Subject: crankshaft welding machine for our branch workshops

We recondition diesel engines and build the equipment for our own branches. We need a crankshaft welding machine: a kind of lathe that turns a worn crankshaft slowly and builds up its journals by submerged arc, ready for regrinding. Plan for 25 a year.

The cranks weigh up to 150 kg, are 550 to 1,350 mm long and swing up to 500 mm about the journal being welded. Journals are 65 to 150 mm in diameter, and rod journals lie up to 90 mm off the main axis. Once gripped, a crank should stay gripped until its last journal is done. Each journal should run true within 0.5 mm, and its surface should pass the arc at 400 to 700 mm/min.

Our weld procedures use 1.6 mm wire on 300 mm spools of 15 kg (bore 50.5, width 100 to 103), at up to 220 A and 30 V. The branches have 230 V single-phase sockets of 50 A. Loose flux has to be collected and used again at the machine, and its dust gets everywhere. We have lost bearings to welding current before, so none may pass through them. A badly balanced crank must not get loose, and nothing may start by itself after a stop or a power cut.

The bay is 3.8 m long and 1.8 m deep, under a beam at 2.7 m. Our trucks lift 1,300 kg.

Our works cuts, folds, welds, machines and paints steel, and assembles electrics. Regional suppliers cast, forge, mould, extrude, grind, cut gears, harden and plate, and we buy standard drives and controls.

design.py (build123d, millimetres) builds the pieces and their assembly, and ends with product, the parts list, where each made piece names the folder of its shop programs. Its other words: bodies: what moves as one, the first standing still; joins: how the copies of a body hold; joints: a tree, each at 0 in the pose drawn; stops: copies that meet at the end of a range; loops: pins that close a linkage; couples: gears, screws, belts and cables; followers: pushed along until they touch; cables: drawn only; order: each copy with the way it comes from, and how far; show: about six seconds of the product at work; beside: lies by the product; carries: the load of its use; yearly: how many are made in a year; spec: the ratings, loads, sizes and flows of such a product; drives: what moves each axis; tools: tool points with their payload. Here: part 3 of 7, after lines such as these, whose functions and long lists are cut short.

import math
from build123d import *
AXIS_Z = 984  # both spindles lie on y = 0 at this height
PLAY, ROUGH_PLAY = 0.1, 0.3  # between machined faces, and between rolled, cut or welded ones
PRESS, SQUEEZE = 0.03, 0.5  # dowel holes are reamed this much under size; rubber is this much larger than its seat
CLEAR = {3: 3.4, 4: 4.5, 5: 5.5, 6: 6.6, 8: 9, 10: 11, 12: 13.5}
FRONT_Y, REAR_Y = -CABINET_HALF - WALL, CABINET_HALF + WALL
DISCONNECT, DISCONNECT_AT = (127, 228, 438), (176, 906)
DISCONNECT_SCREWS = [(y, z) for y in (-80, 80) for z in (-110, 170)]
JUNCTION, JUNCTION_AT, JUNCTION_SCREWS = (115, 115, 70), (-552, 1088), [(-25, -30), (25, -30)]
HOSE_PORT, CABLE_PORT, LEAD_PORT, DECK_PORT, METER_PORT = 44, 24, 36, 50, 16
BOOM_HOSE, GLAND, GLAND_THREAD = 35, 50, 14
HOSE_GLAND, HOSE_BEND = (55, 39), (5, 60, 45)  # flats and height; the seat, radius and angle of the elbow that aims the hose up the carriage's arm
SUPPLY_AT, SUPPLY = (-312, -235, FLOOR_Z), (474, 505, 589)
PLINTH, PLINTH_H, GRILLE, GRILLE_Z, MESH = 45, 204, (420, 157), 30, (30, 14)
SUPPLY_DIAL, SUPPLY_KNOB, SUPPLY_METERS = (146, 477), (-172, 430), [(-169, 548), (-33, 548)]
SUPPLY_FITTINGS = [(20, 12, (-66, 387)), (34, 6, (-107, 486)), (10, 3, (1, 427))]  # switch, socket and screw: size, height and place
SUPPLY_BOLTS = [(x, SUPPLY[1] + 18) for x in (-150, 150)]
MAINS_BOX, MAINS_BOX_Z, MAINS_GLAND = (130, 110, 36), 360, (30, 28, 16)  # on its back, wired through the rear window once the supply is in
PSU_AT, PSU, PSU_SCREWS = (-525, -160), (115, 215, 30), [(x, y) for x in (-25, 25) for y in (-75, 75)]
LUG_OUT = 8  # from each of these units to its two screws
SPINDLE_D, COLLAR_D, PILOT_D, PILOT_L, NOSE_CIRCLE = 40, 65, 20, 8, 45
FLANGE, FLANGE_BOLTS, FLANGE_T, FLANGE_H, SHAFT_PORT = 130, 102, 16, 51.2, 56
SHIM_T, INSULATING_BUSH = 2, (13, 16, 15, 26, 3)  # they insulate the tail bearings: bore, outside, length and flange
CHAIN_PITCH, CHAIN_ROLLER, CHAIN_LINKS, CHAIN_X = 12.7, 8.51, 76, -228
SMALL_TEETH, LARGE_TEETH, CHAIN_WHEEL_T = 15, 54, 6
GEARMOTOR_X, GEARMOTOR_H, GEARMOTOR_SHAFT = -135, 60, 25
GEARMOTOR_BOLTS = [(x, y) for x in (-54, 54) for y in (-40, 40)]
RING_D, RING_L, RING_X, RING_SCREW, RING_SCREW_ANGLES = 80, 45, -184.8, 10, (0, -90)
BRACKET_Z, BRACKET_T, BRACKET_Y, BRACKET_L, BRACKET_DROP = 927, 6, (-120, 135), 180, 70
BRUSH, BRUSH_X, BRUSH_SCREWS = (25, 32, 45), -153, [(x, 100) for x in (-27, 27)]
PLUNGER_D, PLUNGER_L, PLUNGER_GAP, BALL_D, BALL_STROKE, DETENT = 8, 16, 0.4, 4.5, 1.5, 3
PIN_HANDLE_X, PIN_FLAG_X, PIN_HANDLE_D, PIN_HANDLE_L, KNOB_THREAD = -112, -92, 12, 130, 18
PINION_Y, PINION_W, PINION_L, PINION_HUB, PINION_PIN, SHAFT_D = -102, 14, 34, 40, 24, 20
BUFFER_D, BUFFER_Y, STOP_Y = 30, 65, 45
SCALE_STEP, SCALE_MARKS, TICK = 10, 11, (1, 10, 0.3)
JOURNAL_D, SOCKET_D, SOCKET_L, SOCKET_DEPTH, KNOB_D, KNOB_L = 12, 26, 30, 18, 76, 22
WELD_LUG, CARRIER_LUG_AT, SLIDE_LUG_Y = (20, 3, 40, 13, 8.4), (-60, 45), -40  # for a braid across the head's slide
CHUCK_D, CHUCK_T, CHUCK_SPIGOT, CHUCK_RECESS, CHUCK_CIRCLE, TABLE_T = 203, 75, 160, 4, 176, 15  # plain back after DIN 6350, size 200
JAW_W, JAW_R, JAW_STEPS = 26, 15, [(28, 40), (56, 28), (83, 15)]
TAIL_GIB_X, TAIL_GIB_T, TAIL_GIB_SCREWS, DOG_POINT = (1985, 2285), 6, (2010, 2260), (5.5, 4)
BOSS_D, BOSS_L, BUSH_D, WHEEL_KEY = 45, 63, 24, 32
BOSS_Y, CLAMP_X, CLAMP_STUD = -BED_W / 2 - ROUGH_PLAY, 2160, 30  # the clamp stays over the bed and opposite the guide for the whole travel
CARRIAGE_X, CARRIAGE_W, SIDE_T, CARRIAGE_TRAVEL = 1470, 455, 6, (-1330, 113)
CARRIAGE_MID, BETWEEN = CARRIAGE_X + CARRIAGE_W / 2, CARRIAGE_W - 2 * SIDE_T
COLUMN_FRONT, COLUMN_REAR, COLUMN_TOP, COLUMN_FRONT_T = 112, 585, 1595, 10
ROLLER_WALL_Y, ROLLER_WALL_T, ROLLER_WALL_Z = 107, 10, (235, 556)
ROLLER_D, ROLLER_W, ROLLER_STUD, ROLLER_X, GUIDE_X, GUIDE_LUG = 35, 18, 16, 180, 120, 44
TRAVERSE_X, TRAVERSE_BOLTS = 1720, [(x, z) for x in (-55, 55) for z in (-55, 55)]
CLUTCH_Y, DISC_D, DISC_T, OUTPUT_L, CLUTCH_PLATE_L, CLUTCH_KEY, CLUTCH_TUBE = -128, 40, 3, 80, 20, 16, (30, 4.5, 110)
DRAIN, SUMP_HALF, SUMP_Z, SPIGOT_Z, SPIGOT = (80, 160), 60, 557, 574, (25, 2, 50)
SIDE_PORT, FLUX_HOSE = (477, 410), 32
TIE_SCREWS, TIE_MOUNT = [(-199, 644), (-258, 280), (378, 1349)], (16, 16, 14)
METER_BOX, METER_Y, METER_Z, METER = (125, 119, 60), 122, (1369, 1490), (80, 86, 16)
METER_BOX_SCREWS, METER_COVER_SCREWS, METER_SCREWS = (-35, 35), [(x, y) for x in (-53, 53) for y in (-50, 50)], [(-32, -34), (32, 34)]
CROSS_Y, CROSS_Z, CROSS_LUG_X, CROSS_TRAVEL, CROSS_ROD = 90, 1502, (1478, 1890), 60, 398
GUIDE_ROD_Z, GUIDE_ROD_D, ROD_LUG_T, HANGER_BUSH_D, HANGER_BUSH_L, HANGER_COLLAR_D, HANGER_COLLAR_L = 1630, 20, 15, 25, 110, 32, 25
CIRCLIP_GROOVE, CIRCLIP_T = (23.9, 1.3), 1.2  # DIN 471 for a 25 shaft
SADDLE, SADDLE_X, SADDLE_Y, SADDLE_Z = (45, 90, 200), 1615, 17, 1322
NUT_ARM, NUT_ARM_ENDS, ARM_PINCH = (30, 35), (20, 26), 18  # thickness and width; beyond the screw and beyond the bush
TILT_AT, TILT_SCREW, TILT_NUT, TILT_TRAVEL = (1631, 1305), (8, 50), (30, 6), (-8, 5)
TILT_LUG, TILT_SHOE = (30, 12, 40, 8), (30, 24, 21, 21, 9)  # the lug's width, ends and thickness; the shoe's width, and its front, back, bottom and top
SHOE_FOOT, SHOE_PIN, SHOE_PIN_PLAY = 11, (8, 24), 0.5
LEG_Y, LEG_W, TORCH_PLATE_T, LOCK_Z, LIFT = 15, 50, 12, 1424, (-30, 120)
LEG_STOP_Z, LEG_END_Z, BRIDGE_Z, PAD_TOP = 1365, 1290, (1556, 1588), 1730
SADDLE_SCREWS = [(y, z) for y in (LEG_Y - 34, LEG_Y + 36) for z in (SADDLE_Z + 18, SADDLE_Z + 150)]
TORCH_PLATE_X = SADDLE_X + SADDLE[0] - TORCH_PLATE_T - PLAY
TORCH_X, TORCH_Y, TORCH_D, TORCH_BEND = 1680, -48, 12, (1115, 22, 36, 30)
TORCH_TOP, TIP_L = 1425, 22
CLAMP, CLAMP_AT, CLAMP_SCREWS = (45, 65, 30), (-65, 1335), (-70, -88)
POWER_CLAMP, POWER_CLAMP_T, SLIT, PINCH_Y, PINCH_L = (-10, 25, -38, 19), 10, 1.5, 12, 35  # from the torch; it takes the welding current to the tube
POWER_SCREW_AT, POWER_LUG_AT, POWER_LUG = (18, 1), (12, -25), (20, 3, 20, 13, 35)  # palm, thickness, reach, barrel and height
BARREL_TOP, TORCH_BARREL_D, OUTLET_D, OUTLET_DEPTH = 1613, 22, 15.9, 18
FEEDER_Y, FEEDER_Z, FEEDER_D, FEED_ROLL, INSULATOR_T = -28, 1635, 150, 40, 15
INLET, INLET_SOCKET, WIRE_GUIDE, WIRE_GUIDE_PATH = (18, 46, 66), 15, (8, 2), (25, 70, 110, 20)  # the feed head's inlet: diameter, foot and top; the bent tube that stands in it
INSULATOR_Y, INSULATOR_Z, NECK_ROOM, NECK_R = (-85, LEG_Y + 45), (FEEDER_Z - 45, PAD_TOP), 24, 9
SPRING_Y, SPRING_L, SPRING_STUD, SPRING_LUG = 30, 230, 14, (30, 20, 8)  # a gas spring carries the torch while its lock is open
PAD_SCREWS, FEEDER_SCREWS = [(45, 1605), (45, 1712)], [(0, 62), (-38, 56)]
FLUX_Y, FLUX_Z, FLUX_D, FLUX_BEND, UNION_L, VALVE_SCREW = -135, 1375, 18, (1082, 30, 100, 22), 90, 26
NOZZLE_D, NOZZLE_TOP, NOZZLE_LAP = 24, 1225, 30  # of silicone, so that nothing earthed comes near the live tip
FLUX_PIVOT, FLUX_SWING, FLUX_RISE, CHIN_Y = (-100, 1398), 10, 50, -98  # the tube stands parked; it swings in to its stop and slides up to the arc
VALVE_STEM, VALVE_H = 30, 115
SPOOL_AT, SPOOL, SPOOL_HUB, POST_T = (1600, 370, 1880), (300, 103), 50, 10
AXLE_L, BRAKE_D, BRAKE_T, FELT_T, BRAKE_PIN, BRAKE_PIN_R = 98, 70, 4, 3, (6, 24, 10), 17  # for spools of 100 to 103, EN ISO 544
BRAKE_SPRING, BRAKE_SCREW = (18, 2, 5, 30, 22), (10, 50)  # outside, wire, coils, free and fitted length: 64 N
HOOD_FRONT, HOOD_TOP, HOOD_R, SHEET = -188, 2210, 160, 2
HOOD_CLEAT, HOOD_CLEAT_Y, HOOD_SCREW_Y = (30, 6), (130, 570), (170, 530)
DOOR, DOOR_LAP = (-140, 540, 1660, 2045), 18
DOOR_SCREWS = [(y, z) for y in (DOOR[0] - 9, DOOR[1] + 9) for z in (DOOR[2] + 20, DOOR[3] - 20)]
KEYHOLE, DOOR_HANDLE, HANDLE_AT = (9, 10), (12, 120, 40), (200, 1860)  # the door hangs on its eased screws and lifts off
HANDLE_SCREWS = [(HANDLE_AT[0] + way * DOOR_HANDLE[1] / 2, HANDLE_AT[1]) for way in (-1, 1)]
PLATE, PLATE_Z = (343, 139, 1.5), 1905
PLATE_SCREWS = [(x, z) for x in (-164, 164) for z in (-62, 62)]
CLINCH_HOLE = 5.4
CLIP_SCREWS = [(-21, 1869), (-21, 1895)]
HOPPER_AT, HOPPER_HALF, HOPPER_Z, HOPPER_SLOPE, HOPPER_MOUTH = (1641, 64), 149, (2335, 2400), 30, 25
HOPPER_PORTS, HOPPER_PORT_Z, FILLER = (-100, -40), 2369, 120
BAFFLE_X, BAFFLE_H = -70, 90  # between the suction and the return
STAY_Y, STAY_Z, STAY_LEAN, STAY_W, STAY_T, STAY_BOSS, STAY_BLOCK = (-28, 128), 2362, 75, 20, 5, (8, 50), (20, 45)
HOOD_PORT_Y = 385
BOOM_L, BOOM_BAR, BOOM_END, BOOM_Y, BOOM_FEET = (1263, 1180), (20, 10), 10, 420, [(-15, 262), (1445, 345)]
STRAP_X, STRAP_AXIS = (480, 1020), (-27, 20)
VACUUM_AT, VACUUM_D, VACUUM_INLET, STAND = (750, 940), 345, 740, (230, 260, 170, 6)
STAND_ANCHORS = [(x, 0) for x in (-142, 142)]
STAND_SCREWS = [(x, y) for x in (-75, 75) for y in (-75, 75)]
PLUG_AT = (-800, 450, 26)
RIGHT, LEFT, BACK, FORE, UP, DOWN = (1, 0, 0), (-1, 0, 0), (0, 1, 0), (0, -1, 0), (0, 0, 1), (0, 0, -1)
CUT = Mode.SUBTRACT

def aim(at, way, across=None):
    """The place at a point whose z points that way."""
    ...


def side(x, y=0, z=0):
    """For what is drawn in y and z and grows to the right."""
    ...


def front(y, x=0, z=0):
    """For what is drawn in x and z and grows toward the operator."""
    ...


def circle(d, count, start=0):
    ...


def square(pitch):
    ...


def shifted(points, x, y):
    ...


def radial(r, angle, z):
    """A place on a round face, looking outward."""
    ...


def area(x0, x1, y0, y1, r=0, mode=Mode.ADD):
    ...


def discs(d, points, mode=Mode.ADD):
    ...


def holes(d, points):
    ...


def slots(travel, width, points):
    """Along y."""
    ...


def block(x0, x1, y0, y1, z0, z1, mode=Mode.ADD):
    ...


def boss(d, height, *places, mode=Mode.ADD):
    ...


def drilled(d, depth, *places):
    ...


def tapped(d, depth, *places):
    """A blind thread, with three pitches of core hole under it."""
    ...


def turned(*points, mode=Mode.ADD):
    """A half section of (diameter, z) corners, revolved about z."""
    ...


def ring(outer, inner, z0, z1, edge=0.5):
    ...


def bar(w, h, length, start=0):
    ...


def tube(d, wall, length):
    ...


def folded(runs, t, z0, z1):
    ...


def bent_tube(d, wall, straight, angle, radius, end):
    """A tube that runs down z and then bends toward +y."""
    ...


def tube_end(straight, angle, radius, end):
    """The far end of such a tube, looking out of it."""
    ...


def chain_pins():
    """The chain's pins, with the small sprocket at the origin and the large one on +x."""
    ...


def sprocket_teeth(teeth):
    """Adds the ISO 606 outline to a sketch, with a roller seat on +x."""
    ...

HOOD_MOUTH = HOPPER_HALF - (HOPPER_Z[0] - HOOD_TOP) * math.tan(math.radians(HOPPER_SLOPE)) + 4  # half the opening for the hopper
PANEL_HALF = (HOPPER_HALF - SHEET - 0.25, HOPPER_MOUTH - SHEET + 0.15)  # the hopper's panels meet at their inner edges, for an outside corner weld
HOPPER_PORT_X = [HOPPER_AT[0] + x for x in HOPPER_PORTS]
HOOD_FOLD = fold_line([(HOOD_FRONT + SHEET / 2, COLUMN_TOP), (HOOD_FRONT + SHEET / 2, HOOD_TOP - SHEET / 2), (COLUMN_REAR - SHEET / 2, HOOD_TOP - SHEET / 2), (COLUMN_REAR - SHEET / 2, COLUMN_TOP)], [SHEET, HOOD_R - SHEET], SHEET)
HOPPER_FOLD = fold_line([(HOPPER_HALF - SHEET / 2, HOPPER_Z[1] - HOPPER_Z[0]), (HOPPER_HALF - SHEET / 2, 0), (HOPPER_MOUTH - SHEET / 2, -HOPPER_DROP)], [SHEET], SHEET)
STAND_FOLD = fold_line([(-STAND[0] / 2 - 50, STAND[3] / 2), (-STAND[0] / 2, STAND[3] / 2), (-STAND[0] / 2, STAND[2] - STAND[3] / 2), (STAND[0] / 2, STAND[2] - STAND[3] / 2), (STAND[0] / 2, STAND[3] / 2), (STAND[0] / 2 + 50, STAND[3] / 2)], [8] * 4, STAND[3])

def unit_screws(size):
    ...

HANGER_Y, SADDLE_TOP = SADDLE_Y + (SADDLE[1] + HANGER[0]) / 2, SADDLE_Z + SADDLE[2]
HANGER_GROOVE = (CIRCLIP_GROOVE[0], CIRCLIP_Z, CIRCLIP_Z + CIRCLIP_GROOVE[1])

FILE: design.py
def make_hanger_bush():
    bore, seat, collar = GUIDE_ROD_D + 0.03, HANGER_BUSH_D - 0.04, HANGER_COLLAR_L - PLAY
    with BuildPart() as bush:
        turned((bore, 0.4), (bore + 0.8, 0), (HANGER_COLLAR_D - 1, 0), (HANGER_COLLAR_D, 0.5), (HANGER_COLLAR_D, collar), (seat, collar), (seat, HANGER_BUSH_L - 0.4), (seat - 0.8, HANGER_BUSH_L), (bore + 0.8, HANGER_BUSH_L), (bore, HANGER_BUSH_L - 0.4))
        floor, start, end = HANGER_GROOVE
        turned((floor, start), (HANGER_BUSH_D, start), (HANGER_BUSH_D, end), (floor, end), mode=CUT)
    return bush.part


ARM_PINCH_SCREW = aim((-NUT_ARM[1] / 2, ARM_PINCH, NUT_ARM[0] / 2), LEFT)


def make_nut_arm():  # clamped on the bush against a circlip, it swings with it to wherever the cross screw lies
    thick, width = NUT_ARM
    with BuildPart() as arm:
        block(-width / 2, width / 2, CROSS_Z - GUIDE_ROD_Z - NUT_ARM_ENDS[0], NUT_ARM_ENDS[1], 0, thick)
        drilled(HANGER_BUSH_D, thick, (0, 0, thick))
        drilled(16, thick, (0, CROSS_Z - GUIDE_ROD_Z, thick))
        drilled(6, width, ARM_PINCH_SCREW)
        drilled(CLEAR[6], width / 2, ARM_PINCH_SCREW)
        block(-SLIT / 2, SLIT / 2, 0, NUT_ARM_ENDS[1], 0, thick, CUT)
    return arm.part

def make_tilt_lug():
    width, below, above, thick = TILT_LUG
    with BuildPart() as lug:
        with BuildSketch():
            area(-width / 2, width / 2, -below, above, 3)
            holes(TILT_SCREW[0] + 0.4, [(0, 0)])
        extrude(amount=thick)
    return lug.part


SHOE_PIN_AT = (0, COLUMN_FRONT_T + SHOE_PIN_PLAY + SHOE_PIN[0] / 2, -TILT_SHOE[3])


def make_tilt_shoe():
    """y = 0 bears on the column's face, z = 0 is its screw."""
    width, fore, back, bottom, top = TILT_SHOE
    with BuildPart() as shoe:
        block(-width / 2, width / 2, -fore, back, -bottom, top)
        block(-width / 2, width / 2, 0, back, SHOE_FOOT - bottom, top, CUT)
        drilled(SHOE_PIN[0] - PRESS, SHOE_FOOT, aim(SHOE_PIN_AT, DOWN))
        tapped(TILT_SCREW[0], 16, front(-fore))
    return shoe.part


def make_saddle_cover():
    with BuildPart() as cover:
        with BuildSketch():
            area(SADDLE_Y - SADDLE[1] / 2, SADDLE_Y + SADDLE[1] / 2, SADDLE_Z, SADDLE_TOP, 2)
            with Locations((LEG_Y, LEG_STOP_Z + sum(LIFT) / 2)):
                SlotOverall(LIFT[1] - LIFT[0] + 10, 11, rotation=90, mode=CUT)
            holes(CLEAR[6], SADDLE_SCREWS)
        extrude(amount=SIDE_T)
    return cover.part


CLAMP_POINTS = [(y, CLAMP_AT[1] + CLAMP[2] / 2) for y in CLAMP_SCREWS]


def make_torch_plate():
    back, fore, clear, low = LEG_Y + LEG_W / 2, LEG_Y - LEG_W / 2, SADDLE_Y - SADDLE[1] / 2 - 4, CLAMP_AT[1]
    top = SADDLE_TOP + SPRING_L + 2 * SPRING_LUG[2]
    with BuildPart() as plate:
        with BuildSketch():
            Polygon((back, LEG_END_Z), (back, BRIDGE_Z[0]), (back + 20, BRIDGE_Z[1]), (back + 20, top), (LEG_Y + 2, top), (LEG_Y - 5, BRIDGE_Z[1]), (-62, BRIDGE_Z[1]), (-62, 1520),
                    (FLUX_Y + 10, FLUX_Z + 8), (FLUX_Y + 10, FLUX_Z), (CHIN_Y, FLUX_Z), (CHIN_Y, low), (clear, low), (clear, BRIDGE_Z[0]), (fore, BRIDGE_Z[0]), (fore, LEG_END_Z), align=None)
            holes(6, [(LEG_Y, LEG_STOP_Z), *CLAMP_POINTS])
            holes(8, [FLUX_PIVOT])
            holes(CLEAR[6], PAD_SCREWS)
        extrude(amount=TORCH_PLATE_T)
    return plate.part


SPRING_OUT = (SPRING_LUG[0] + SIDE_T + PLAY) / 2  # from the torch plate; turned over, the same lug fits the saddle's cover


def make_spring_lug():
    length, width, thick = SPRING_LUG
    with BuildPart() as lug:
        with BuildSketch():
            area(-SPRING_OUT, length - SPRING_OUT, -width / 2, width / 2)
            slots(width, CLEAR[6], [(0, -width / 2)])
        extrude(amount=thick)
    return lug.part


SWING_STOP = FLUX_PIVOT[0] + (CHIN_Y - FLUX_PIVOT[0] - (FLUX_PIVOT[1] - FLUX_Z + SIDE_T) * math.sin(math.radians(FLUX_SWING))) / math.cos(math.radians(FLUX_SWING))


def make_valve_shelf():
    with BuildPart() as shelf:
        with BuildSketch():
            area(-19, 35, -35, 35, 4)
            area(TORCH_PLATE_X - SIDE_T - TORCH_X, 0, -35, SWING_STOP - FLUX_Y)  # meets the torch plate at both ends of the swing
            holes(FLUX_D - 3, [(0, 0)])
            holes(5, [(0, -VALVE_SCREW), (0, VALVE_SCREW)])
        extrude(amount=SIDE_T)
    return shelf.part


def make_valve_ear():
    with BuildPart() as ear:
        with BuildSketch():
            Polygon((FLUX_Y, FLUX_Z), (SWING_STOP, FLUX_Z), *shifted([(10, -8), (-9, 9)], *FLUX_PIVOT), align=None)
            discs(28, [FLUX_PIVOT])
            holes(8.2, [FLUX_PIVOT])
        extrude(amount=SIDE_T)
    return ear.part


def make_flux_union():
    with BuildPart() as union:
        ring(35, FLUX_D + 0.5, 0, UNION_L, 1)
        drilled(6, 16, radial(17.5, 0, 18))
    return union.part


FLUX_TOP = FLUX_Z - SIDE_T - FLUX_RISE
FLUX_L, NOZZLE_PATH = FLUX_TOP - NOZZLE_TOP + NOZZLE_LAP, (NOZZLE_TOP - FLUX_BEND[0], *FLUX_BEND[1:])


def make_flux_tube():
    with BuildPart() as pipe:
        tube(FLUX_D, 1.5, FLUX_L)
    return pipe.part


CLAMP_X0 = TORCH_PLATE_X + TORCH_PLATE_T


def make_torch_clamp():
    thick, depth, height = CLAMP
    with BuildPart() as clamp:
        block(0, thick, -depth / 2, depth / 2, 0, height)
        drilled(TORCH_D + 0.2, height, (TORCH_X - CLAMP_X0, TORCH_Y - CLAMP_AT[0], height))
        drilled(CLEAR[6], thick, *[aim((thick, y - CLAMP_AT[0], height / 2), RIGHT) for y in CLAMP_SCREWS])
        tapped(5, 14, (TORCH_X - CLAMP_X0 + POWER_SCREW_AT[0], TORCH_Y - CLAMP_AT[0] + POWER_SCREW_AT[1], height))
    return clamp.part


def make_power_clamp():  # the left jaw bends, and grips the tube all round
    left, right, _, back = POWER_CLAMP
    with BuildPart() as clamp:
        block(*POWER_CLAMP, 0, POWER_CLAMP_T)
        drilled(TORCH_D + 0.03, POWER_CLAMP_T, (0, 0, POWER_CLAMP_T))
        drilled(CLEAR[5], POWER_CLAMP_T, (*POWER_SCREW_AT, POWER_CLAMP_T))
        drilled(8, POWER_CLAMP_T, (*POWER_LUG_AT, POWER_CLAMP_T))
        drilled(CLEAR[5], right, aim((right, PINCH_Y, POWER_CLAMP_T / 2), RIGHT))
        drilled(5, -left, aim((left, PINCH_Y, POWER_CLAMP_T / 2), LEFT))
        block(-SLIT / 2, SLIT / 2, 0, back, 0, POWER_CLAMP_T, CUT)
    return clamp.part


BARREL_Z, TORCH_BORE = CLAMP_AT[1] + CLAMP[2] + POWER_CLAMP_T, TORCH_D + 0.2


def make_torch_barrel():
    length = BARREL_TOP - BARREL_Z
    with BuildPart() as barrel:
        turned((TORCH_D, 0), (TORCH_BARREL_D, 0), (TORCH_BARREL_D, length - OUTLET_DEPTH), (OUTLET_D, length - OUTLET_DEPTH), (OUTLET_D, length - 0.5), (OUTLET_D - 1, length), (TORCH_D, length))
        drilled(TORCH_BORE, TORCH_TOP - BARREL_Z + 2, aim((0, 0, 0), DOWN))
        drilled(5, TORCH_BARREL_D / 2, radial(TORCH_BARREL_D / 2, 0, 25))
    return barrel.part


TORCH_PATH = (TORCH_TOP - TORCH_BEND[0], *TORCH_BEND[1:])


def make_torch_tube():
    with BuildPart() as torch:
        bent_tube(TORCH_D, 3.5, *TORCH_PATH)
        drilled(6, 9, tube_end(*TORCH_PATH))
    return torch.part


def make_wire_guide():  # it opens toward the spool and leads the live wire over the torch plate and its gas spring
    d, wall = WIRE_GUIDE
    with BuildPart() as guide:
        bent_tube(d, wall, *WIRE_GUIDE_PATH)
        with Locations(tube_end(*WIRE_GUIDE_PATH)):
            CounterSinkHole(d / 2 - wall, d / 2 - wall / 2, wall, 90)
    return guide.part


def make_feeder_insulator():
    with BuildPart() as plate:
        with BuildSketch():
            area(*INSULATOR_Y, *INSULATOR_Z)
            area(FEEDER_Y - NECK_ROOM, FEEDER_Y + NECK_ROOM, INSULATOR_Z[0] - 2 * NECK_R, FEEDER_Z + NECK_ROOM, NECK_R, CUT)
            holes(6, PAD_SCREWS)
            holes(CLEAR[6], shifted(FEEDER_SCREWS, FEEDER_Y, FEEDER_Z))
        extrude(amount=INSULATOR_T)
    return plate.part


def make_spool_post():
    foot = COLUMN_TOP - SPOOL_AT[2]
    with BuildPart() as post:
        with BuildSketch():
            Polygon((-80, foot), (80, foot), (40, 0), (-40, 0), align=None)
            Circle(40)
            holes(CLEAR[12], [(0, 0)])
        extrude(amount=POST_T)
    return post.part


def make_spool_axle():
    with BuildPart() as axle:
        turned((0, 0), (SPOOL_HUB, 0), (SPOOL_HUB, AXLE_L - 1), (SPOOL_HUB - 2, AXLE_L), (0, AXLE_L))
        tapped(12, 24, aim((0, 0, 0), DOWN))
        tapped(BRAKE_SCREW[0], 24, (0, 0, AXLE_L))
        drilled(BRAKE_PIN[0] - PRESS, BRAKE_PIN[2] + 2, (BRAKE_PIN_R, 0, AXLE_L))
    return axle.part


def make_spool_brake():  # felt
    with BuildPart() as felt:
        with BuildSketch():
            Circle(BRAKE_D / 2)
            Circle(SPOOL_HUB / 2 + 0.3, mode=CUT)
        extrude(amount=FELT_T)
    return felt.part


def make_brake_plate():  # a pin keeps it from turning
    with BuildPart() as plate:
        with BuildSketch():
            Circle(BRAKE_D / 2)
            holes(BRAKE_SCREW[0] + 0.5, [(0, 0)])
            holes(BRAKE_PIN[0] + 0.5, [(BRAKE_PIN_R, 0)])
        extrude(amount=BRAKE_T)
    return plate.part


def make_brake_spring():
    with BuildPart() as spring:
        tube(*BRAKE_SPRING[:2], BRAKE_SPRING[4])
    return spring.part


# Hood and hopper

def hood_side(door):
    with BuildPart() as plate:
        with BuildSketch() as outline:
            area(HOOD_FRONT, COLUMN_REAR, COLUMN_TOP, HOOD_TOP)
            fillet(outline.vertices().group_by(Axis.Y)[-1].sort_by(Axis.X)[-1], HOOD_R)
            fillet(outline.vertices().group_by(Axis.Y)[-1].sort_by(Axis.X)[0], 2 * SHEET)
            if door:
                area(*DOOR, 20, CUT)
                holes(CLINCH_HOLE, DOOR_SCREWS)
            else:
                holes(CLEAR[4], CLIP_SCREWS)
        extrude(amount=SHEET)
    return plate.part


def make_hood_left():
    return hood_side(False)


def make_hood_right():
    return hood_side(True)


def make_hood_door():
    with BuildPart() as door:
        with BuildSketch():
            area(DOOR[0] - DOOR_LAP, DOOR[1] + DOOR_LAP, DOOR[2] - DOOR_LAP, DOOR[3] + DOOR_LAP, 10)
            slots(KEYHOLE[1], CLEAR[4], shifted(DOOR_SCREWS, 0, -KEYHOLE[1] / 2))
            holes(KEYHOLE[0], shifted(DOOR_SCREWS, 0, -KEYHOLE[1]))
            holes(CLEAR[5], HANDLE_SCREWS)
        extrude(amount=SHEET)
    return door.part


def make_hood_wrapper():
    x = HOPPER_AT[0] - CARRIAGE_MID
    with BuildPart() as wrapper:
        folded(HOOD_FOLD, SHEET, SHEET - CARRIAGE_W / 2, CARRIAGE_W / 2 - SHEET)
        block(HOPPER_AT[1] - HOOD_MOUTH, HOPPER_AT[1] + HOOD_MOUTH, HOOD_TOP - SHEET, HOOD_TOP, x - HOOD_MOUTH, x + HOOD_MOUTH, CUT)
        drilled(DECK_PORT, SHEET, *[aim((HOOD_PORT_Y, HOOD_TOP, port - CARRIAGE_MID), BACK) for port in HOPPER_PORT_X])
        drilled(CLINCH_HOLE, SHEET, *[aim((HOOD_FRONT, PLATE_Z + z, along), LEFT) for along, z in PLATE_SCREWS])
    return wrapper.part


def make_hood_cleat():
    with BuildPart() as cleat:
        with BuildSketch():
            area(-HOOD_CLEAT[0] / 2 - 2, HOOD_CLEAT[0] / 2 - 2, *HOOD_CLEAT_Y)
            holes(7.5, [(0, y) for y in HOOD_SCREW_Y])
        extrude(amount=HOOD_CLEAT[1])
    return cleat.part


def make_name_plate():
    with BuildPart() as plate:
        with BuildSketch():
            RectangleRounded(*PLATE[:2], 2)
            holes(CLEAR[4], PLATE_SCREWS)
        extrude(amount=PLATE[2])
    return plate.part


def hopper_side(ports):
    """x runs outward, y up from the fold, z along the side."""
    (half, mouth), (start, end) = PANEL_HALF, HOPPER_FOLD[-1]
    run = (end - start).length
    with BuildPart() as panel:
        folded(HOPPER_FOLD, SHEET, -half, half)
        with BuildSketch(Plane(origin=start, x_dir=end - start, z_dir=(end - start).cross(Vector(UP)))):
            for way in (-1, 1):
                Polygon((0, way * half), (run, way * mouth), (run + 1, way * mouth), (run + 1, way * half), align=None)
        extrude(amount=SHEET, both=True, mode=CUT)
        if ports:
            drilled(SPIGOT[0] - 2 * SPIGOT[1], SHEET, *[aim((HOPPER_HALF, HOPPER_PORT_Z - HOPPER_Z[0], z), RIGHT) for z in HOPPER_PORTS])
    return panel.part


def make_hopper_side():
    return hopper_side(False)


def make_hopper_back():
    return hopper_side(True)


def make_hopper_top():
    with BuildPart() as top:
        with BuildSketch():
            RectangleRounded(2 * HOPPER_HALF, 2 * HOPPER_HALF, 2)
            holes(FILLER, [(0, 0)])
        extrude(amount=SHEET)
    return top.part


def make_hopper_baffle():
    wide, straight = PANEL_HALF[0], HOPPER_Z[1] - HOPPER_Z[0] - SHEET
    narrow = wide - (BAFFLE_H - straight) * math.tan(math.radians(HOPPER_SLOPE))
    with BuildPart() as baffle:
        with BuildSketch():
            Polygon((wide, 0), (-wide, 0), (-wide, -straight), (-narrow, -BAFFLE_H), (narrow, -BAFFLE_H), (wide, -straight), align=None)
        extrude(amount=SHEET)
    return baffle.part


def make_hopper_bottom():
    with BuildPart() as bottom:
        with BuildSketch():
            RectangleRounded(2 * HOPPER_MOUTH + 4, 2 * HOPPER_MOUTH + 4, 2)
            holes(SPIGOT[0] - 2 * SPIGOT[1], [(0, 0)])
        extrude(amount=SHEET)
    return bottom.part


def make_hopper_stay():
    drop = STAY_Z - HOOD_TOP
    half = STAY_W / 2 * math.hypot(drop, STAY_LEAN) / drop
    with BuildPart() as stay:
        with BuildSketch():
            Polygon((-half, 0), (-STAY_LEAN - half, -drop), (half - STAY_LEAN, -drop), (half, 0), align=None)
            Circle(half + 2)
            holes(7.5, [(0, 0)])
        extrude(amount=STAY_T)
    return stay.part


def make_short_boss():
    with BuildPart() as stud:
        boss(25, STAY_BOSS[0])
        drilled(6, STAY_BOSS[0], (0, 0, STAY_BOSS[0]))
    return stud.part


def make_long_boss():
    with BuildPart() as lug:
        bar(*STAY_BLOCK, STAY_BOSS[1])
        tapped(6, 12, (0, 0, STAY_BOSS[1]))
    return lug.part


# Cable boom and vacuum stand

def boom_arm(length, far_hole, straps=()):
    with BuildPart() as arm:
        with BuildSketch():
            area(-BOOM_END, length + BOOM_END, -BOOM_BAR[0] / 2, BOOM_BAR[0] / 2)
            holes(10.1, [(0, 0)])
            holes(far_hole, [(length, 0)])
            for x in straps:
                holes(6, [(x, 0)])
        extrude(amount=BOOM_BAR[1])
    return arm.part


def make_cabinet_arm():
    return boom_arm(BOOM_L[0], 8)


def make_carriage_arm():
    return boom_arm(BOOM_L[1], 10.1, STRAP_X)


def make_boom_post():
    with BuildPart() as post:
        boss(25, BOOM_Y - REAR_Y)
        tapped(8, 16, (0, 0, BOOM_Y - REAR_Y))
    return post.part


def make_boom_lug():
    with BuildPart() as lug:
        with BuildSketch():
            area(0, CARRIAGE_X - BOOM_FEET[1][0], -16, 16)
            Circle(16)
            holes(8, [(0, 0)])
        extrude(amount=BOOM_BAR[1])
    return lug.part


def make_vacuum_stand():
    with BuildPart() as stand:
        folded(STAND_FOLD, STAND[3], -STAND[1] / 2, STAND[1] / 2)
        drilled(6, STAND[3], *[aim((x, STAND[2], y), BACK) for x, y in STAND_SCREWS])
        drilled(CLEAR[10], STAND[3], *[aim((x, STAND[3], y), BACK) for x, y in STAND_ANCHORS])
    return stand.part


# Standard parts

CAP_HEAD = {3: (5.5, 2.5), 4: (7, 3), 5: (8.5, 4), 6: (10, 5), 8: (13, 6), 10: (16, 8), 12: (18, 10)}
BUTTON_HEAD = {3: (5.7, 1.65, 2), 4: (7.6, 2.2, 2.5), 5: (9.5, 2.75, 3), 6: (10.5, 3.3, 4)}
HEX_HEAD = {6: (10, 4), 8: (13, 5.3), 10: (16, 6.4), 12: (18, 7.5), 14: (21, 8.8), 16: (24, 10)}
TOP = Pos()


def hexagon(flats, height, z=0, mode=Mode.ADD):
    with BuildSketch(Plane.XY.offset(z), mode=Mode.PRIVATE) as six:
        RegularPolygon(flats / 2, 6, major_radius=False)
    extrude(six.sketch, height, dir=UP, mode=mode)


def shank(d, length, mode=Mode.ADD):
    boss(d, length, Pos(0, 0, -length), mode=mode)


def cap_screw(d, length):
    head, key = CAP_HEAD[d]
    with BuildPart() as screw:
        boss(head, d)
        shank(d, length)
        hexagon(key, d / 2, d / 2, CUT)
    return screw.part


def button_screw(d, length):
    head, height, key = BUTTON_HEAD[d]
    with BuildPart() as screw:
        turned((0, 0), (head, 0), (head, 0.2 * height), (0.85 * head, 0.65 * height), (0.55 * head, height), (0, height))
        shank(d, length)
        hexagon(key, height / 2, height / 2, CUT)
    return screw.part


def hex_bolt(d, length):
    with BuildPart() as bolt:
        hexagon(*HEX_HEAD[d])
        shank(d, length)
    return bolt.part


def sunk_screw(d, length):
    with BuildPart() as screw:
        turned((0, 0), (2.24 * d, 0), (d, -0.62 * d), (d, -length), (0, -length))
        hexagon(CAP_HEAD[d][1] - 1, 0.35 * d, -0.35 * d, CUT)
    return screw.part


def set_screw(d, length):
    with BuildPart() as screw:
        shank(d, length)
        hexagon(d / 2, 0.4 * d, -0.4 * d, CUT)
    return screw.part


def dog_screw(d, length):
    """ISO 4028; z = 0 is the shoulder of its point."""
    with BuildPart() as screw:
        boss(d, length - DOG_POINT[1])
        shank(*DOG_POINT)
        hexagon(d / 2, 0.4 * d, length - DOG_POINT[1] - 0.4 * d, CUT)
    return screw.part


def threaded_rod(d, length):
    with BuildPart() as rod:
        shank(d, length)
    return rod.part


def dowel(d, length):
    with BuildPart() as pin:
        turned((0, 0), (d - 1, 0), (d, 1), (d, length - 1), (d - 1, length), (0, length))
    return pin.part


def nut(d, flats, height):
    with BuildPart() as piece:
        hexagon(flats, height)
        boss(d, height, mode=CUT)
    return piece.part


def clinch_nut():
    with BuildPart() as piece:
        turned((4, -0.9), (CLINCH_HOLE, -0.9), (CLINCH_HOLE, 0), (7.9, 0), (7.9, 2), (4, 2))
    return piece.part


def washer(inner, outer, thick):
    with BuildPart() as piece:
        tube(outer, (outer - inner) / 2, thick)
    return piece.part


def disc_spring(outer, inner, thick, height):
    """DIN 2093, as fitted; its rim stands on z = 0."""
    land = thick
    with BuildPart() as spring:
        turned((outer - 2 * land, 0), (outer, 0), (outer, thick), (inner + 2 * land, height), (inner, height), (inner, height - thick))
    return spring.part


def insulating_bush():
    bore, outside, length, flange, thick = INSULATING_BUSH
    with BuildPart() as bush:
        turned((bore, -length), (outside, -length), (outside, 0), (flange, 0), (flange, thick), (bore, thick))
    return bush.part


def parallel_key(width, height, length):
    """DIN 6885 A, on its seat at x = 0, along z."""
    with BuildPart() as key:
        with BuildSketch(Plane.YZ):
            SlotOverall(length, width, rotation=90)
        extrude(amount=height)
    return key.part


def spring_pin(length):
    with BuildPart() as pin:
        ring(6, 3.6, -length / 2, length / 2, 0.4)
        block(-0.35, 0.35, -3, 0, -length, length, CUT)
    return pin.part


def circlip():
    """DIN 471, in its groove, with its gap at -y."""
    inner, back, lug, gap, ear = CIRCLIP_GROOVE[0] / 2, 3, 4.4, 4.2, 4
    with BuildPart() as clip:
        with BuildSketch():
            discs(2 * inner + 1.6 * back, [(0, 0.2 * back)])
            area(-gap / 2 - ear, gap / 2 + ear, -inner - lug, 0)
            Circle(inner + lug, mode=Mode.INTERSECT)
            Circle(inner, mode=CUT)
            area(-gap / 2, gap / 2, -inner - lug, 0, mode=CUT)
            holes(2, [(way * (gap + ear) / 2, -inner - lug / 2 + 0.4) for way in (-1, 1)])
        extrude(amount=CIRCLIP_T)
    return clip.part


def knurled_nut():
    with BuildPart() as piece:
        ring(TILT_NUT[0], TILT_SCREW[0], 0, TILT_NUT[1])
    return piece.part


def shoulder_screw():
    with BuildPart() as screw:
        turned((0, -13), (8, -13), (8, 0), (9.98, 0), (9.98, BOOM_BAR[1] + 2 * PLAY), (16, BOOM_BAR[1] + 2 * PLAY), (16, 17), (0, 17))
        hexagon(5, 4, 13, CUT)
    return screw.part


def flanged_bush():
    with BuildPart() as bush:
        turned((SHAFT_D, -12), (BUSH_D - 1, -12), (BUSH_D, -11.5), (BUSH_D, 0), (32, 0), (32, 3), (SHAFT_D, 3))
    return bush.part


def ball_plunger():
    """z = 0 is the face that its ball runs on."""
    end, bore = PLUNGER_GAP + PLUNGER_L, BALL_D + PLAY
    with BuildPart() as plunger:
        turned((BALL_D - 0.25, PLUNGER_GAP), (PLUNGER_D, PLUNGER_GAP), (PLUNGER_D, end), (0, end), (0, PLUNGER_GAP + BALL_D), (bore, PLUNGER_GAP + BALL_D), (bore, PLUNGER_GAP + 0.5))
        block(-0.6, 0.6, -PLUNGER_D, PLUNGER_D, end - 1.5, end, CUT)
    return plunger.part


BALL_Z = math.sqrt(BALL_D**2 - DETENT**2) / 2


def plunger_ball():
    """In its detent."""
    with BuildPart() as ball:
        with Locations((0, 0, BALL_Z)):
            Sphere(BALL_D / 2)
    return ball.part


def tommy_screw(length):
    """DIN 6304, M10; z = 0 is its tip."""
    with BuildPart() as screw:
        turned((0, 0), (10, 0), (10, length), (16, length), (16, length + 18), (14, length + 20), (0, length + 20))
        boss(7, 70, aim((-35, 0, length + 11), RIGHT))
    return screw.part


def thumb_screw(d, length):
    """DIN 464; z = 0 is its tip."""
    with BuildPart() as screw:
        turned((0, 0), (d, 0), (d, length), (2 * d, length), (2 * d, length + 1.5 * d), (4 * d, length + 1.5 * d), (4 * d, length + 2.3 * d), (0, length + 2.3 * d))
    return screw.part


def ball_knob():
    with BuildPart() as knob:
        with Locations((0, 0, 14)):
            Sphere(17.5)
        drilled(35, 5, TOP)
        boss(PIN_HANDLE_D, KNOB_THREAD + 2, mode=CUT)
    return knob.part


def star(d, lobes, z0, z1):
    with BuildSketch(Plane.XY.offset(z0), mode=Mode.PRIVATE) as grip:
        Circle(d / 2)
        holes(1.9 * d / lobes, circle(1.06 * d, lobes))
        fillet(grip.vertices(), 3)
    extrude(grip.sketch, z1 - z0, dir=UP)


def clutch_knob():
    with BuildPart() as knob:
        boss(32, 22)
        star(84, 8, 22, 42)
        shank(12, 30)
    return knob.part


def pinch_knob():
    with BuildPart() as knob:
        boss(14, 14)
        turned((0, 14), (30, 14), (32, 15), (32, 23), (30, 24), (0, 24))
        shank(5, PINCH_L)
    return knob.part


def bow_handle():
    d, span, height = DOOR_HANDLE
    with BuildPart() as handle:
        with BuildLine(Plane.XZ) as bow:
            FilletPolyline((-span / 2, 0), (-span / 2, height), (span / 2, height), (span / 2, 0), radius=1.5 * d)
        with BuildSketch():
            discs(d, [(-span / 2, 0)])
        sweep(path=bow.wire())
        drilled(5, 10, *[aim((way * span / 2, 0, 0), DOWN) for way in (-1, 1)])
    return handle.part


def cross_knob():
    with BuildPart() as knob:
        boss(28, 32)
        star(80, 6, 32, 56)
        drilled(JOURNAL_D, 56, (0, 0, 56))
        drilled(21, 56 - KNOB_L, (0, 0, 56))
        drilled(6, 14, radial(14, 0, 6))
    return knob.part


def crank_handle():
    with BuildPart() as handle:
        turned((0, -12), (8, -12), (8, 0), (15, 0), (15, 8), (17, 12), (22, 45), (22, 66), (16, 72), (0, 72))
    return handle.part


def clamp_lever():
    """z = 0 is its tip. Pulled outward, the lever ratchets back on its stud."""
    with BuildPart() as lever:
        turned((0, 0), (12, 0), (12, CLAMP_STUD), (26, CLAMP_STUD), (26, CLAMP_STUD + 25), (22, CLAMP_STUD + 29), (0, CLAMP_STUD + 29))
        boss(14, 108, aim((0, 0, CLAMP_STUD + 17), (1, 0, 0.15)))
    return lever.part


def bump_stop():
    with BuildPart() as stop:
        turned((0, -10), (8, -10), (8, 0), (BUFFER_D, 0), (BUFFER_D, 28), (BUFFER_D - 4, 30), (0, 30))
    return stop.part


def cam_follower():
    """KR35; its shoulder is on z = 0."""
    with BuildPart() as follower:
        turned((0, -32), (ROLLER_STUD, -32), (ROLLER_STUD, 0), (26, 0), (26, 0.8), (ROLLER_D, 0.8), (ROLLER_D, 0.8 + ROLLER_W), (0, 0.8 + ROLLER_W))
        hexagon(8, 5, ROLLER_W - 4.2, CUT)
    return follower.part


def bearing_housing():
    with BuildPart() as housing:
        with BuildSketch():
            RectangleRounded(FLANGE, FLANGE, 14)
            holes(16, square(FLANGE_BOLTS))
        extrude(amount=FLANGE_T)
        turned((0, FLANGE_T), (99, FLANGE_T), (92, 36), (0, 36))
        boss(6, 14, radial(44, 90, 27))  # grease nipple
        boss(51.9, 36, mode=CUT)
        drilled(76, 4.5, (0, 0, 36))
        boss(90, 6, mode=CUT)
    return housing.part


GRUB_PLACES = [radial(SPINDLE_D / 2 + 5.99, a, FLANGE_H - 8) for a in (120, 240)]


def bearing_ring():
    with BuildPart() as inner:
        ring(51.8, SPINDLE_D, 2, FLANGE_H)
        drilled(8, 10, *GRUB_PLACES)
    return inner.part


# Bought units

CHUCK_SEAT = CHUCK_T - 19


def chuck_body():
    with BuildPart() as body:
        turned((55, CHUCK_RECESS), (CHUCK_SPIGOT, CHUCK_RECESS), (CHUCK_SPIGOT, 0), (CHUCK_D, 0), (CHUCK_D, CHUCK_T - 3), (CHUCK_D - 6, CHUCK_T), (55, CHUCK_T))
        with Locations((0, 0, CHUCK_T)), PolarLocations(CHUCK_D / 4 + 5, 3):
            Box(CHUCK_D / 2, JAW_W + PLAY, 40, mode=CUT)
        bolts = [(x, y, CHUCK_T) for x, y in circle(CHUCK_CIRCLE, 3, 60)]
        drilled(CLEAR[10], CHUCK_T, *bolts)
        drilled(17, CHUCK_T - CHUCK_SEAT, *bolts)
        sockets = [radial(CHUCK_D / 2, a, 32) for a in (30, 150, 270)]
        drilled(24, 3, *sockets)
        with Locations(*sockets):
            Box(11, 11, 24, mode=CUT)
    return body.part


def chuck_jaw():
    with BuildPart() as jaw:
        for length, height in JAW_STEPS:
            block(JAW_R, JAW_R + length, -JAW_W / 2, JAW_W / 2, CHUCK_T - 20, CHUCK_T + height)
        chamfer(jaw.edges().filter_by(Axis.Z).group_by(Axis.X)[0], 9)
    return jaw.part


def spindle_gearmotor():
    """Its output is on the x axis."""
    with BuildPart() as unit:
        block(-64, 64, -52, 52, -GEARMOTOR_H, 10 - GEARMOTOR_H)
        block(-42, 42, -52, 52, -GEARMOTOR_H, 85)
        boss(80, 90, side(-45))
        boss(120, 14, front(-52, 0, 45))
        boss(92, 200, front(-66, 0, 45))
        boss(76, 32, front(-266, 0, 45))  # brake
        boss(GEARMOTOR_SHAFT + PLAY, 70, side(-50), mode=CUT)
        drilled(CLEAR[8], 10, *[(x, y, 10 - GEARMOTOR_H) for x, y in GEARMOTOR_BOLTS])
    return unit.part


def gearmotor_shaft():
    """With its key; z = 0 is the chain's plane."""
    with BuildPart() as shaft:
        boss(GEARMOTOR_SHAFT, GEARMOTOR_X - CHAIN_X + 25, Pos(0, 0, -5))
        block(0, 15.5, -4, 4, -4, 26)
    return shaft.part


def small_sprocket():
    with BuildPart() as sprocket:
        with BuildSketch(Plane.XY.offset(-3.6)):
            sprocket_teeth(SMALL_TEETH)
        extrude(amount=7.2, dir=UP)
        boss(45, 24.4)
        boss(GEARMOTOR_SHAFT, 30, Pos(0, 0, -5), mode=CUT)
        block(0, 15.8, -4, 4, -5, 25, CUT)
        drilled(6, 12, radial(22.5, 90, 16))
    return sprocket.part


def roller_chain():
    """Rollers between two bands of plates."""
    pins = chain_pins()
    outward = [(b - a).normalized().rotate(Axis.Z, 90) * 5.5 for a, b in zip(pins[-1:] + pins, pins[1:] + pins[:1])]
    with BuildPart() as chain:
        with BuildSketch(Plane.XY.offset(3.9), Plane.XY.offset(-7.2)):
            add(Face(Wire.make_polygon([p + n for p, n in zip(pins, outward)]), [Wire.make_polygon([p - n for p, n in zip(pins, outward)])]))
        extrude(amount=3.3, dir=UP)
        boss(CHAIN_ROLLER, 7.8, *[Pos(p.X, p.Y, -3.9) for p in pins])
    return chain.part


BRUSH_Z = AXIS_Z - BRACKET_Z


def brush_foot():
    """z = 0 stands on the bracket, y = 0 is the spindle. It insulates the work lead from the cabinet."""
    with BuildPart() as foot:
        block(-35, 35, 88, 112, 0, 6)
        block(-BRUSH[0] / 2 - 4, BRUSH[0] / 2 + 4, 88, 112, 0, BRUSH_Z - BRUSH[1] / 2 - 4)
        drilled(CLEAR[6], 6, *[(x, y, 6) for x, y in BRUSH_SCREWS])
    return foot.part


def brush_holder():
    w, h, length = BRUSH
    with BuildPart() as holder:
        block(-w / 2 - 4, w / 2 + 4, 55, 112, BRUSH_Z - h / 2 - 4, BRUSH_Z + h / 2 + 4)
        block(-w / 2, w / 2, 0, RING_D / 2 + length, BRUSH_Z - h / 2, BRUSH_Z + h / 2, CUT)
    return holder.part


def brush():
    w, h, length = BRUSH
    with BuildPart() as carbon:
        block(-w / 2, w / 2, 30, RING_D / 2 + length, BRUSH_Z - h / 2, BRUSH_Z + h / 2)
        boss(RING_D + 0.02, w, side(-w / 2, 0, BRUSH_Z), mode=CUT)
    return carbon.part


SENSOR_L = 50


def proximity_switch():
    """z = 0 is its face."""
    with BuildPart() as switch:
        shank(12, SENSOR_L)
    return switch.part


def supply_case():
    width, depth, height = SUPPLY
    with BuildPart() as case:
        block(-width / 2, width / 2, 0, depth, 0, height)
        block(-width / 2, width / 2, -PLINTH, 0, 0, PLINTH_H)
        block(-GRILLE[0] / 2, GRILLE[0] / 2, -PLINTH, 0, GRILLE_Z, GRILLE_Z + GRILLE[1], CUT)
        block(-width / 2, width / 2, depth, depth + 34, 0, 4)
        drilled(7.5, 4, *[(x, y, 4) for x, y in SUPPLY_BOLTS])
    return case.part


def mains_box():
    """z stands out from the supply's back."""
    width, height, out = MAINS_BOX
    with BuildPart() as box:
        with BuildSketch():
            RectangleRounded(width, height, 5)
        extrude(amount=out - SHEET)
        with BuildSketch(Plane.XY.offset(out - SHEET)):  # the lid and its screws
            RectangleRounded(width + 2, height + 2, 6)
        extrude(amount=SHEET)
        boss(8, 2, *[Pos(x * (width / 2 - 8), y * (height / 2 - 8), out) for x, y in square(2)])
    return box.part

def supply_face():
    with BuildPart() as face:
        block(-SUPPLY[0] / 2, SUPPLY[0] / 2, -2, 0, PLINTH_H, SUPPLY[2])
        block(-35, 60, -3, -2, 275, 335)
        for d, height, at in SUPPLY_FITTINGS:
            boss(d, height, front(-2, *at))
        with BuildSketch(front(-2, *SUPPLY_KNOB)):  # the knob's ticks
            with PolarLocations(43, 11, -60, 300, endpoint=True):
                Rectangle(8, TICK[0])
        extrude(amount=-TICK[2], mode=CUT)
    return face.part


def supply_grille():
    (w, h), (along, up) = GRILLE, MESH
    eyes = [(along * (i + j % 2 / 2), up * j / 2) for j in range(1, int(2 * h / up)) for i in range(1 - j % 2, int(w / along + 0.5 - j % 2 / 2))]
    eye = lambda x, y: Wire.make_polygon([(x - 0.4 * along, y), (x, y - 0.4 * up), (x + 0.4 * along, y), (x, y + 0.4 * up)])
    with BuildPart() as grille:
        with BuildSketch(front(2 - PLINTH, -w / 2, GRILLE_Z)):
            add(Face(Wire.make_polygon([(0, 0), (w, 0), (w, h), (0, h)]), [eye(*p) for p in eyes]))
        extrude(amount=2)
    return grille.part


def supply_filter():
    with BuildPart() as mat:
        block(-GRILLE[0] / 2, GRILLE[0] / 2, 6 - PLINTH, 0, GRILLE_Z, GRILLE_Z + GRILLE[1])
    return mat.part


def round_knob(d, height):
    with BuildPart() as knob:
        turned((0, 0), (d, 0), (d, 0.2 * height), (0.78 * d, 0.3 * height), (0.7 * d, height), (0, height))
    return knob.part


def supply_wheel():
    with BuildPart() as wheel:
        turned((0, 0), (40, 0), (40, 18), (165, 24), (176, 30), (176, 40), (168, 46), (146, 46), (136, 36), (0, 36))
    return wheel.part


def round_face(d, height):
    with BuildPart() as face:
        turned((0, 0), (d, 0), (d, 0.6 * height), (0.9 * d, height), (0, height))
    return face.part


def supply_dial():
    with BuildPart() as dial:
        turned((0, 0), (128, 0), (128, 5), (116, 8), (104, 8), (104, 6), (76, 6), (76, 8), (68, 8), (68, 6), (36, 6), (32, 12), (0, 12))
    return dial.part


def cable_gland(flats, height, bore, thread=None):
    """z = 0 seats on the wall."""
    with BuildPart() as gland:
        hexagon(flats, 0.65 * height)
        turned((0, 0), (0.96 * flats, 0), (0.96 * flats, 0.75 * height), (bore + 3, height), (0, height))
        if thread:
            shank(*thread)
        drilled(bore + 0.4, 2 * height, (0, 0, height))
    return gland.part


HOSE_MOUTH = Pos(HOSE_BEND[1], 0, HOSE_BEND[0]) * Rot(0, HOSE_BEND[2], 0) * Pos(-HOSE_BEND[1], 0, 0)


def hose_elbow():
    """z = 0 seats on the wall; it bends toward +x and ends in a gland."""
    seat, radius, angle = HOSE_BEND
    bore = BOOM_HOSE + 0.4
    with BuildPart() as elbow:
        hexagon(HOSE_GLAND[0], seat)
        shank(GLAND, GLAND_THREAD)
        drilled(bore, seat + GLAND_THREAD, (0, 0, seat))
        with BuildSketch(Plane.XY.offset(seat)):
            Circle(GLAND / 2)
            Circle(bore / 2, mode=CUT)
        revolve(axis=Axis((radius, 0, seat), BACK), revolution_arc=angle)
        add(HOSE_MOUTH * cable_gland(*HOSE_GLAND, BOOM_HOSE))
    return elbow.part


def disconnect_box():
    """z stands out from the wall, x points to the operator."""
    out, width, height = DISCONNECT
    with BuildPart() as box:
        block(-width / 2, width / 2, -height / 2, height / 2, 0, out - 18)
        block(-width / 2 - 2, width / 2 + 2, -height / 2 - 2, height / 2 + 2, out - 18, out)
        with BuildSketch(Plane.YZ.offset(width / 2)):  # the lever's guard
            Polygon((-10, 75), (0, 122), (135, 122), (160, 65), (70, 25), align=None)
        extrude(amount=22, dir=RIGHT)
        drilled(50, 1, *[aim((width / 2, y, 45), RIGHT) for y in (-175, 185)])  # knockouts
        drilled(34, 2, *[aim((width / 2, y, 45), RIGHT) for y in (-175, 185)])
        boss(9, 3, aim((width / 2, -65, 100), RIGHT))  # the lever's screw
        block(-85, 85, -75, 125, out - 1, out, CUT)  # the door's panel
        drilled(6, 12, *[aim((y, z, 0), DOWN) for y, z in DISCONNECT_SCREWS])
    return box.part


def disconnect_lever():
    with BuildPart() as lever:
        with BuildSketch(Plane.YZ.offset(DISCONNECT[1] / 2 + 22)):
            Polygon((40, 90), (-25, 190), (-60, 165), (-10, 95), (25, 70), align=None)
            Polygon((-24, 175), (-46, 160), (-15, 115), (6, 130), align=None, mode=CUT)
        extrude(amount=10, dir=RIGHT)
    return lever.part


def junction_box():
    width, height, out = JUNCTION
    with BuildPart() as box:
        with BuildSketch():
            RectangleRounded(width, height, 6)
        extrude(amount=out)
        drilled(6, 12, *[aim((x, z, 0), DOWN) for x, z in JUNCTION_SCREWS])
    return box.part


def control_supply():
    with BuildPart() as unit:
        bar(*PSU)
        block(-PSU[0] / 2, PSU[0] / 2, PSU[1] / 2 - 17, PSU[1] / 2, 16, PSU[2], CUT)
        drilled(4, 5, *[aim((x, y, 0), DOWN) for x, y in PSU_SCREWS])
    return unit.part


def deck_unit(size):
    with BuildPart() as unit:
        bar(*size)
        bar(size[0], size[1] + 4 * LUG_OUT, 3)
        drilled(CLEAR[4], 3, *[(x, y, 3) for x, y in unit_screws(size)])
    return unit.part


def cable_lug(palm, thick, reach, barrel, hole):
    """DIN 46234, lying on z = 0 with its barrel toward +x."""
    with BuildPart() as lug:
        with BuildSketch():
            Circle(palm / 2)
            area(0, reach - 2, -barrel / 2 + 1, barrel / 2 - 1)
            holes(hole, [(0, 0)])
        extrude(amount=thick)
        boss(barrel, reach / 2, side(reach / 2, 0, barrel / 2 + 0.3))
    return lug.part


def angle_lug():
    palm, thick, reach, barrel, height = POWER_LUG
    with BuildPart() as lug:
        with BuildSketch():
            Circle(palm / 2)
            area(0, reach, -barrel / 2 + 1, barrel / 2 - 1)
            holes(WELD_LUG[4], [(0, 0)])
        extrude(amount=thick)
        boss(barrel, height, Pos(reach, 0, 0))
    return lug.part


def tie_mount():
    with BuildPart() as mount:
        bar(*TIE_MOUNT)
        block(-TIE_MOUNT[0], TIE_MOUNT[0], -3, 3, TIE_MOUNT[2] - 4, TIE_MOUNT[2] - 2, CUT)
        drilled(5, 8, aim((0, 0, 0), DOWN))
    return mount.part


def mains_plug():
    with BuildPart() as plug:
        turned((0, 0), (26, 0), (34, 18), (2 * PLUG_AT[2], 24), (2 * PLUG_AT[2], 50), (44, 54), (44, 96), (0, 96))
        boss(6, 20, *[Pos(x, y, 96) for x, y in circle(24, 3)])
    return plug.part


def traverse_gearmotor():
    """z = 0 is its flange's back; the motor points to -x."""
    start, end = -CLUTCH_Y + DISC_T - ROLLER_WALL_Y - ROLLER_WALL_T, OUTPUT_L
    with BuildPart() as unit:
        with BuildSketch():
            RectangleRounded(130, 130, 10)
            holes(CLEAR[6], TRAVERSE_BOLTS)
        extrude(amount=8)
        bar(90, 90, start + end - 4)
        block(-105, -45, -35, 35, 18, start + end - 4)
        boss(62, 105, aim((-105, 0, start + end / 2), LEFT))
        boss(50, start + 4, mode=CUT)
        boss(40 + PLAY, start + end, mode=CUT)
    return unit.part


def traverse_output():
    with BuildPart() as quill:
        tube(40, (40 - SHAFT_D) / 2, OUTPUT_L)
    return quill.part


OUTLET = (TORCH_Y - FEEDER_Y, BARREL_TOP - OUTLET_DEPTH - FEEDER_Z, TORCH_X - TORCH_PLATE_X + INSULATOR_T)
INLET_SCREW = Pos(OUTLET[0], INLET[2] - INLET_SOCKET / 2, OUTLET[2] + INLET[0] / 2)


def feed_head():
    """z = 0 is its gear case's face on the insulator, z points to the feed roll, y up."""
    (wire, floor, roll), (inlet, foot, top) = OUTLET, INLET
    with BuildPart() as head:
        turned((0, -82), (110, -82), (FEEDER_D, -66), (FEEDER_D, 0), (44, 0), (44, roll - 16), (0, roll - 16))
        boss(68, 210, aim((25, 40, -40), BACK))
        block(-64, 28, floor, foot, roll - 16, roll + 16)
        drilled(FEED_ROLL + 1, 24, (0, 0, roll + 16))
        drilled(16, 60, (0, 0, roll))
        boss(34, 8, Pos(wire - 22, 0, roll + 16))  # idler arm's cap
        boss(inlet, top - foot, aim((wire, foot, roll), BACK))  # wire inlet
        with Locations(aim((wire, top, roll), BACK)):
            CounterSinkHole((WIRE_GUIDE[0] + PLAY) / 2, WIRE_GUIDE[0] / 2 + 0.5, INLET_SOCKET, 90)
        drilled(5, inlet / 2, INLET_SCREW)
        drilled(OUTLET_D + 0.05, OUTLET_DEPTH + 0.5, aim((wire, floor, roll), FORE))
        drilled(4, 110, aim((wire, top, roll), BACK))
        drilled(6, 15, *FEEDER_SCREWS)
    return head.part


def feed_roll():
    with BuildPart() as roll:
        turned((0, -55), (15.9, -55), (15.9, -7.9), (FEED_ROLL, -7.9), (FEED_ROLL, -1), (FEED_ROLL - 2, 0), (FEED_ROLL, 1), (FEED_ROLL, 8), (0, 8))
    return roll.part


def torch_liner():
    """It hangs by its nipple in the barrel."""
    end = TORCH_BEND[0] - BARREL_TOP
    with BuildPart() as liner:
        turned((2, end), (4.5, end), (4.5, -10), (TORCH_D - 0.1, -10), (TORCH_D - 0.1, 0), (14.8, 0), (14.8, 0.45), (2, 0.45))
    return liner.part


def gas_spring_tube():
    with BuildPart() as cylinder:
        turned((6.1, -190), (13, -190), (15, -189), (15, -2), (12, 0), (6, 0), (6, SPRING_STUD), (0, SPRING_STUD), (0, -6), (6.1, -6))
    return cylinder.part


def gas_spring_rod():
    with BuildPart() as rod:
        turned((0, -SPRING_STUD), (6, -SPRING_STUD), (6, 0), (12, 0), (12, 4), (6, 4), (6, 185), (0, 185))
    return rod.part


def contact_tip():
    with BuildPart() as tip:
        turned((1.8, -8), (6, -8), (6, 0), (11, 0), (11, TIP_L - 8), (6, TIP_L), (1.8, TIP_L))
    return tip.part


def flux_valve():
    with BuildPart() as valve:
        with BuildSketch():
            SlotOverall(2 * VALVE_SCREW + 14, 38, rotation=90)
            holes(CLEAR[5], [(0, -VALVE_SCREW), (0, VALVE_SCREW)])
        extrude(amount=5)
        turned((0, 5), (34, 5), (38, 14), (38, 46), (34, 55), (38, 55), (38, 80), (SPIGOT[0], 84), (SPIGOT[0], VALVE_H), (0, VALVE_H))
        boss(22, 28, side(0, 0, VALVE_STEM))
        boss(19, VALVE_H, mode=CUT)
        boss(18.1, 46, side(-18, 0, VALVE_STEM), mode=CUT)
    return valve.part


def valve_plug():
    """Shut; z runs out along its stem."""
    with BuildPart() as plug:
        boss(18, 52, Pos(0, 0, -17.9))
        block(-8, 70, -8, 8, 30, 34.1)
        boss(14, 18, side(-9), mode=CUT)
    return plug.part


def hose_end():
    """The part of a hose that lies over its spigot, which ends at z = 0."""
    with BuildPart() as end:
        ring(FLUX_HOSE, SPIGOT[0] - SQUEEZE, -30, 0, 1)
    return end.part


def hose_clip(d):
    """DIN 3017."""
    r = d / 2
    with BuildPart() as clip:
        boss(d + 1.4, 9, Pos(0, 0, -20))
        block(r - 2, r + 9, -8, 8, -21, -10)
        boss(7, 14, aim((r + 5, 0, -15.5), BACK))
        shank(d, 30, CUT)
    return clip.part


def flux_nozzle():
    with BuildPart() as nozzle:
        bent_tube(NOZZLE_D, (NOZZLE_D - FLUX_D + SQUEEZE) / 2, *NOZZLE_PATH)
    return nozzle.part


def hose_strap():
    """Its screw is on the z axis; the hose runs along x."""
    y, z = STRAP_AXIS
    with BuildPart() as strap:
        block(-7.5, 7.5, y, 7.5, 0, 2)
        boss(2 * z - 1, 15, side(-7.5, y, z))
        boss(BOOM_HOSE + 0.2, 15, side(-7.5, y, z), mode=CUT)
        drilled(CLEAR[6], 2, (0, 0, 2))
    return strap.part


def wire_spool():
    """Plastic, as the wire is live."""
    d, width = SPOOL
    bore = SPOOL_HUB + 0.5
    with BuildPart() as spool:
        turned((bore, PLAY), (d, PLAY), (d, 5), (200, 5), (200, width - 5), (d, width - 5), (d, width), (bore, width))
    return spool.part


def wire_coil():
    with BuildPart() as coil:
        ring(SPOOL[0] - 30, 200, 5, SPOOL[1] - 5)
    return coil.part


def meter_box():
    """z = 0 is its rim; its +x wall goes against the column."""
    w, h, deep = METER_BOX
    with BuildPart() as box:
        with BuildSketch():
            RectangleRounded(w, h, 6)
        extrude(amount=-deep)
        with BuildSketch():
            area(3 - w / 2, w / 2 - 7, 3 - h / 2, h / 2 - 3, 4)
            holes(18, METER_COVER_SCREWS)
        extrude(amount=3 - deep, mode=CUT)
        drilled(4, 14, *METER_COVER_SCREWS)
        drilled(5, 7, *[aim((w / 2, y, -deep / 2), RIGHT) for y in METER_BOX_SCREWS])
        drilled(METER_PORT, 7, aim((w / 2, 0, -deep / 2), RIGHT))
    return box.part


METER_WINDOW = (3 - METER[0] / 2, METER[0] / 2 - 3, -18, METER[1] / 2 - 3)


def meter_case():
    with BuildPart() as case:
        with BuildSketch():
            RectangleRounded(*METER[:2], 5)
        extrude(amount=METER[2])
        block(*METER_WINDOW, METER[2] - 4, METER[2] - 1, CUT)
        block(*[edge + way for edge, way in zip(METER_WINDOW, (1, -1, 1, -1))], METER[2] - 1, METER[2], CUT)
        shank(60, 30)
        boss(4, 10, *[Pos(x, y, -10) for x, y in METER_SCREWS])
    return case.part


def meter_dial():
    with BuildPart() as dial:
        block(*METER_WINDOW, METER[2] - 4, METER[2] - 1)
        with BuildSketch(Plane.XY.offset(METER[2] - 1)):  # the scale's ticks
            with Locations((0, METER_WINDOW[2])), PolarLocations(42, 11, 45, 90, endpoint=True):
                Rectangle(7, 0.6)
        extrude(amount=-TICK[2], mode=CUT)
    return dial.part


def potentiometer():
    """It seats on the panel's back at z = 0."""
    with BuildPart() as pot:
        turned((0, -12), (24, -12), (24, 0), (10, 0), (10, 8), (6, 8), (6, 22), (0, 22))
    return pot.part


def pot_knob():
    with BuildPart() as knob:
        add(round_knob(42, 22))
        boss(6, 17, mode=CUT)
        boss(20, 5, mode=CUT)
    return knob.part


def toggle_switch():
    with BuildPart() as switch:
        bar(19, 29, 24, -24)
        turned((0, 0), (12, 0), (12, 12), (4, 12), (6, 28), (4, 30), (0, 30))
    return switch.part


def stop_button():
    """Its collar seats on the panel's front at z = 0."""
    with BuildPart() as button:
        turned((0, -47), (22, -47), (22, 0), (29.5, 0), (29.5, 11), (20, 11), (20, 20), (40, 24), (40, 33), (28, 39), (0, 39))
    return button.part


def start_button():
    with BuildPart() as button:
        turned((0, -28), (12, -28), (12, 0), (18, 0), (18, 4), (12, 4), (12, 8), (10, 9), (0, 9))
    return button.part
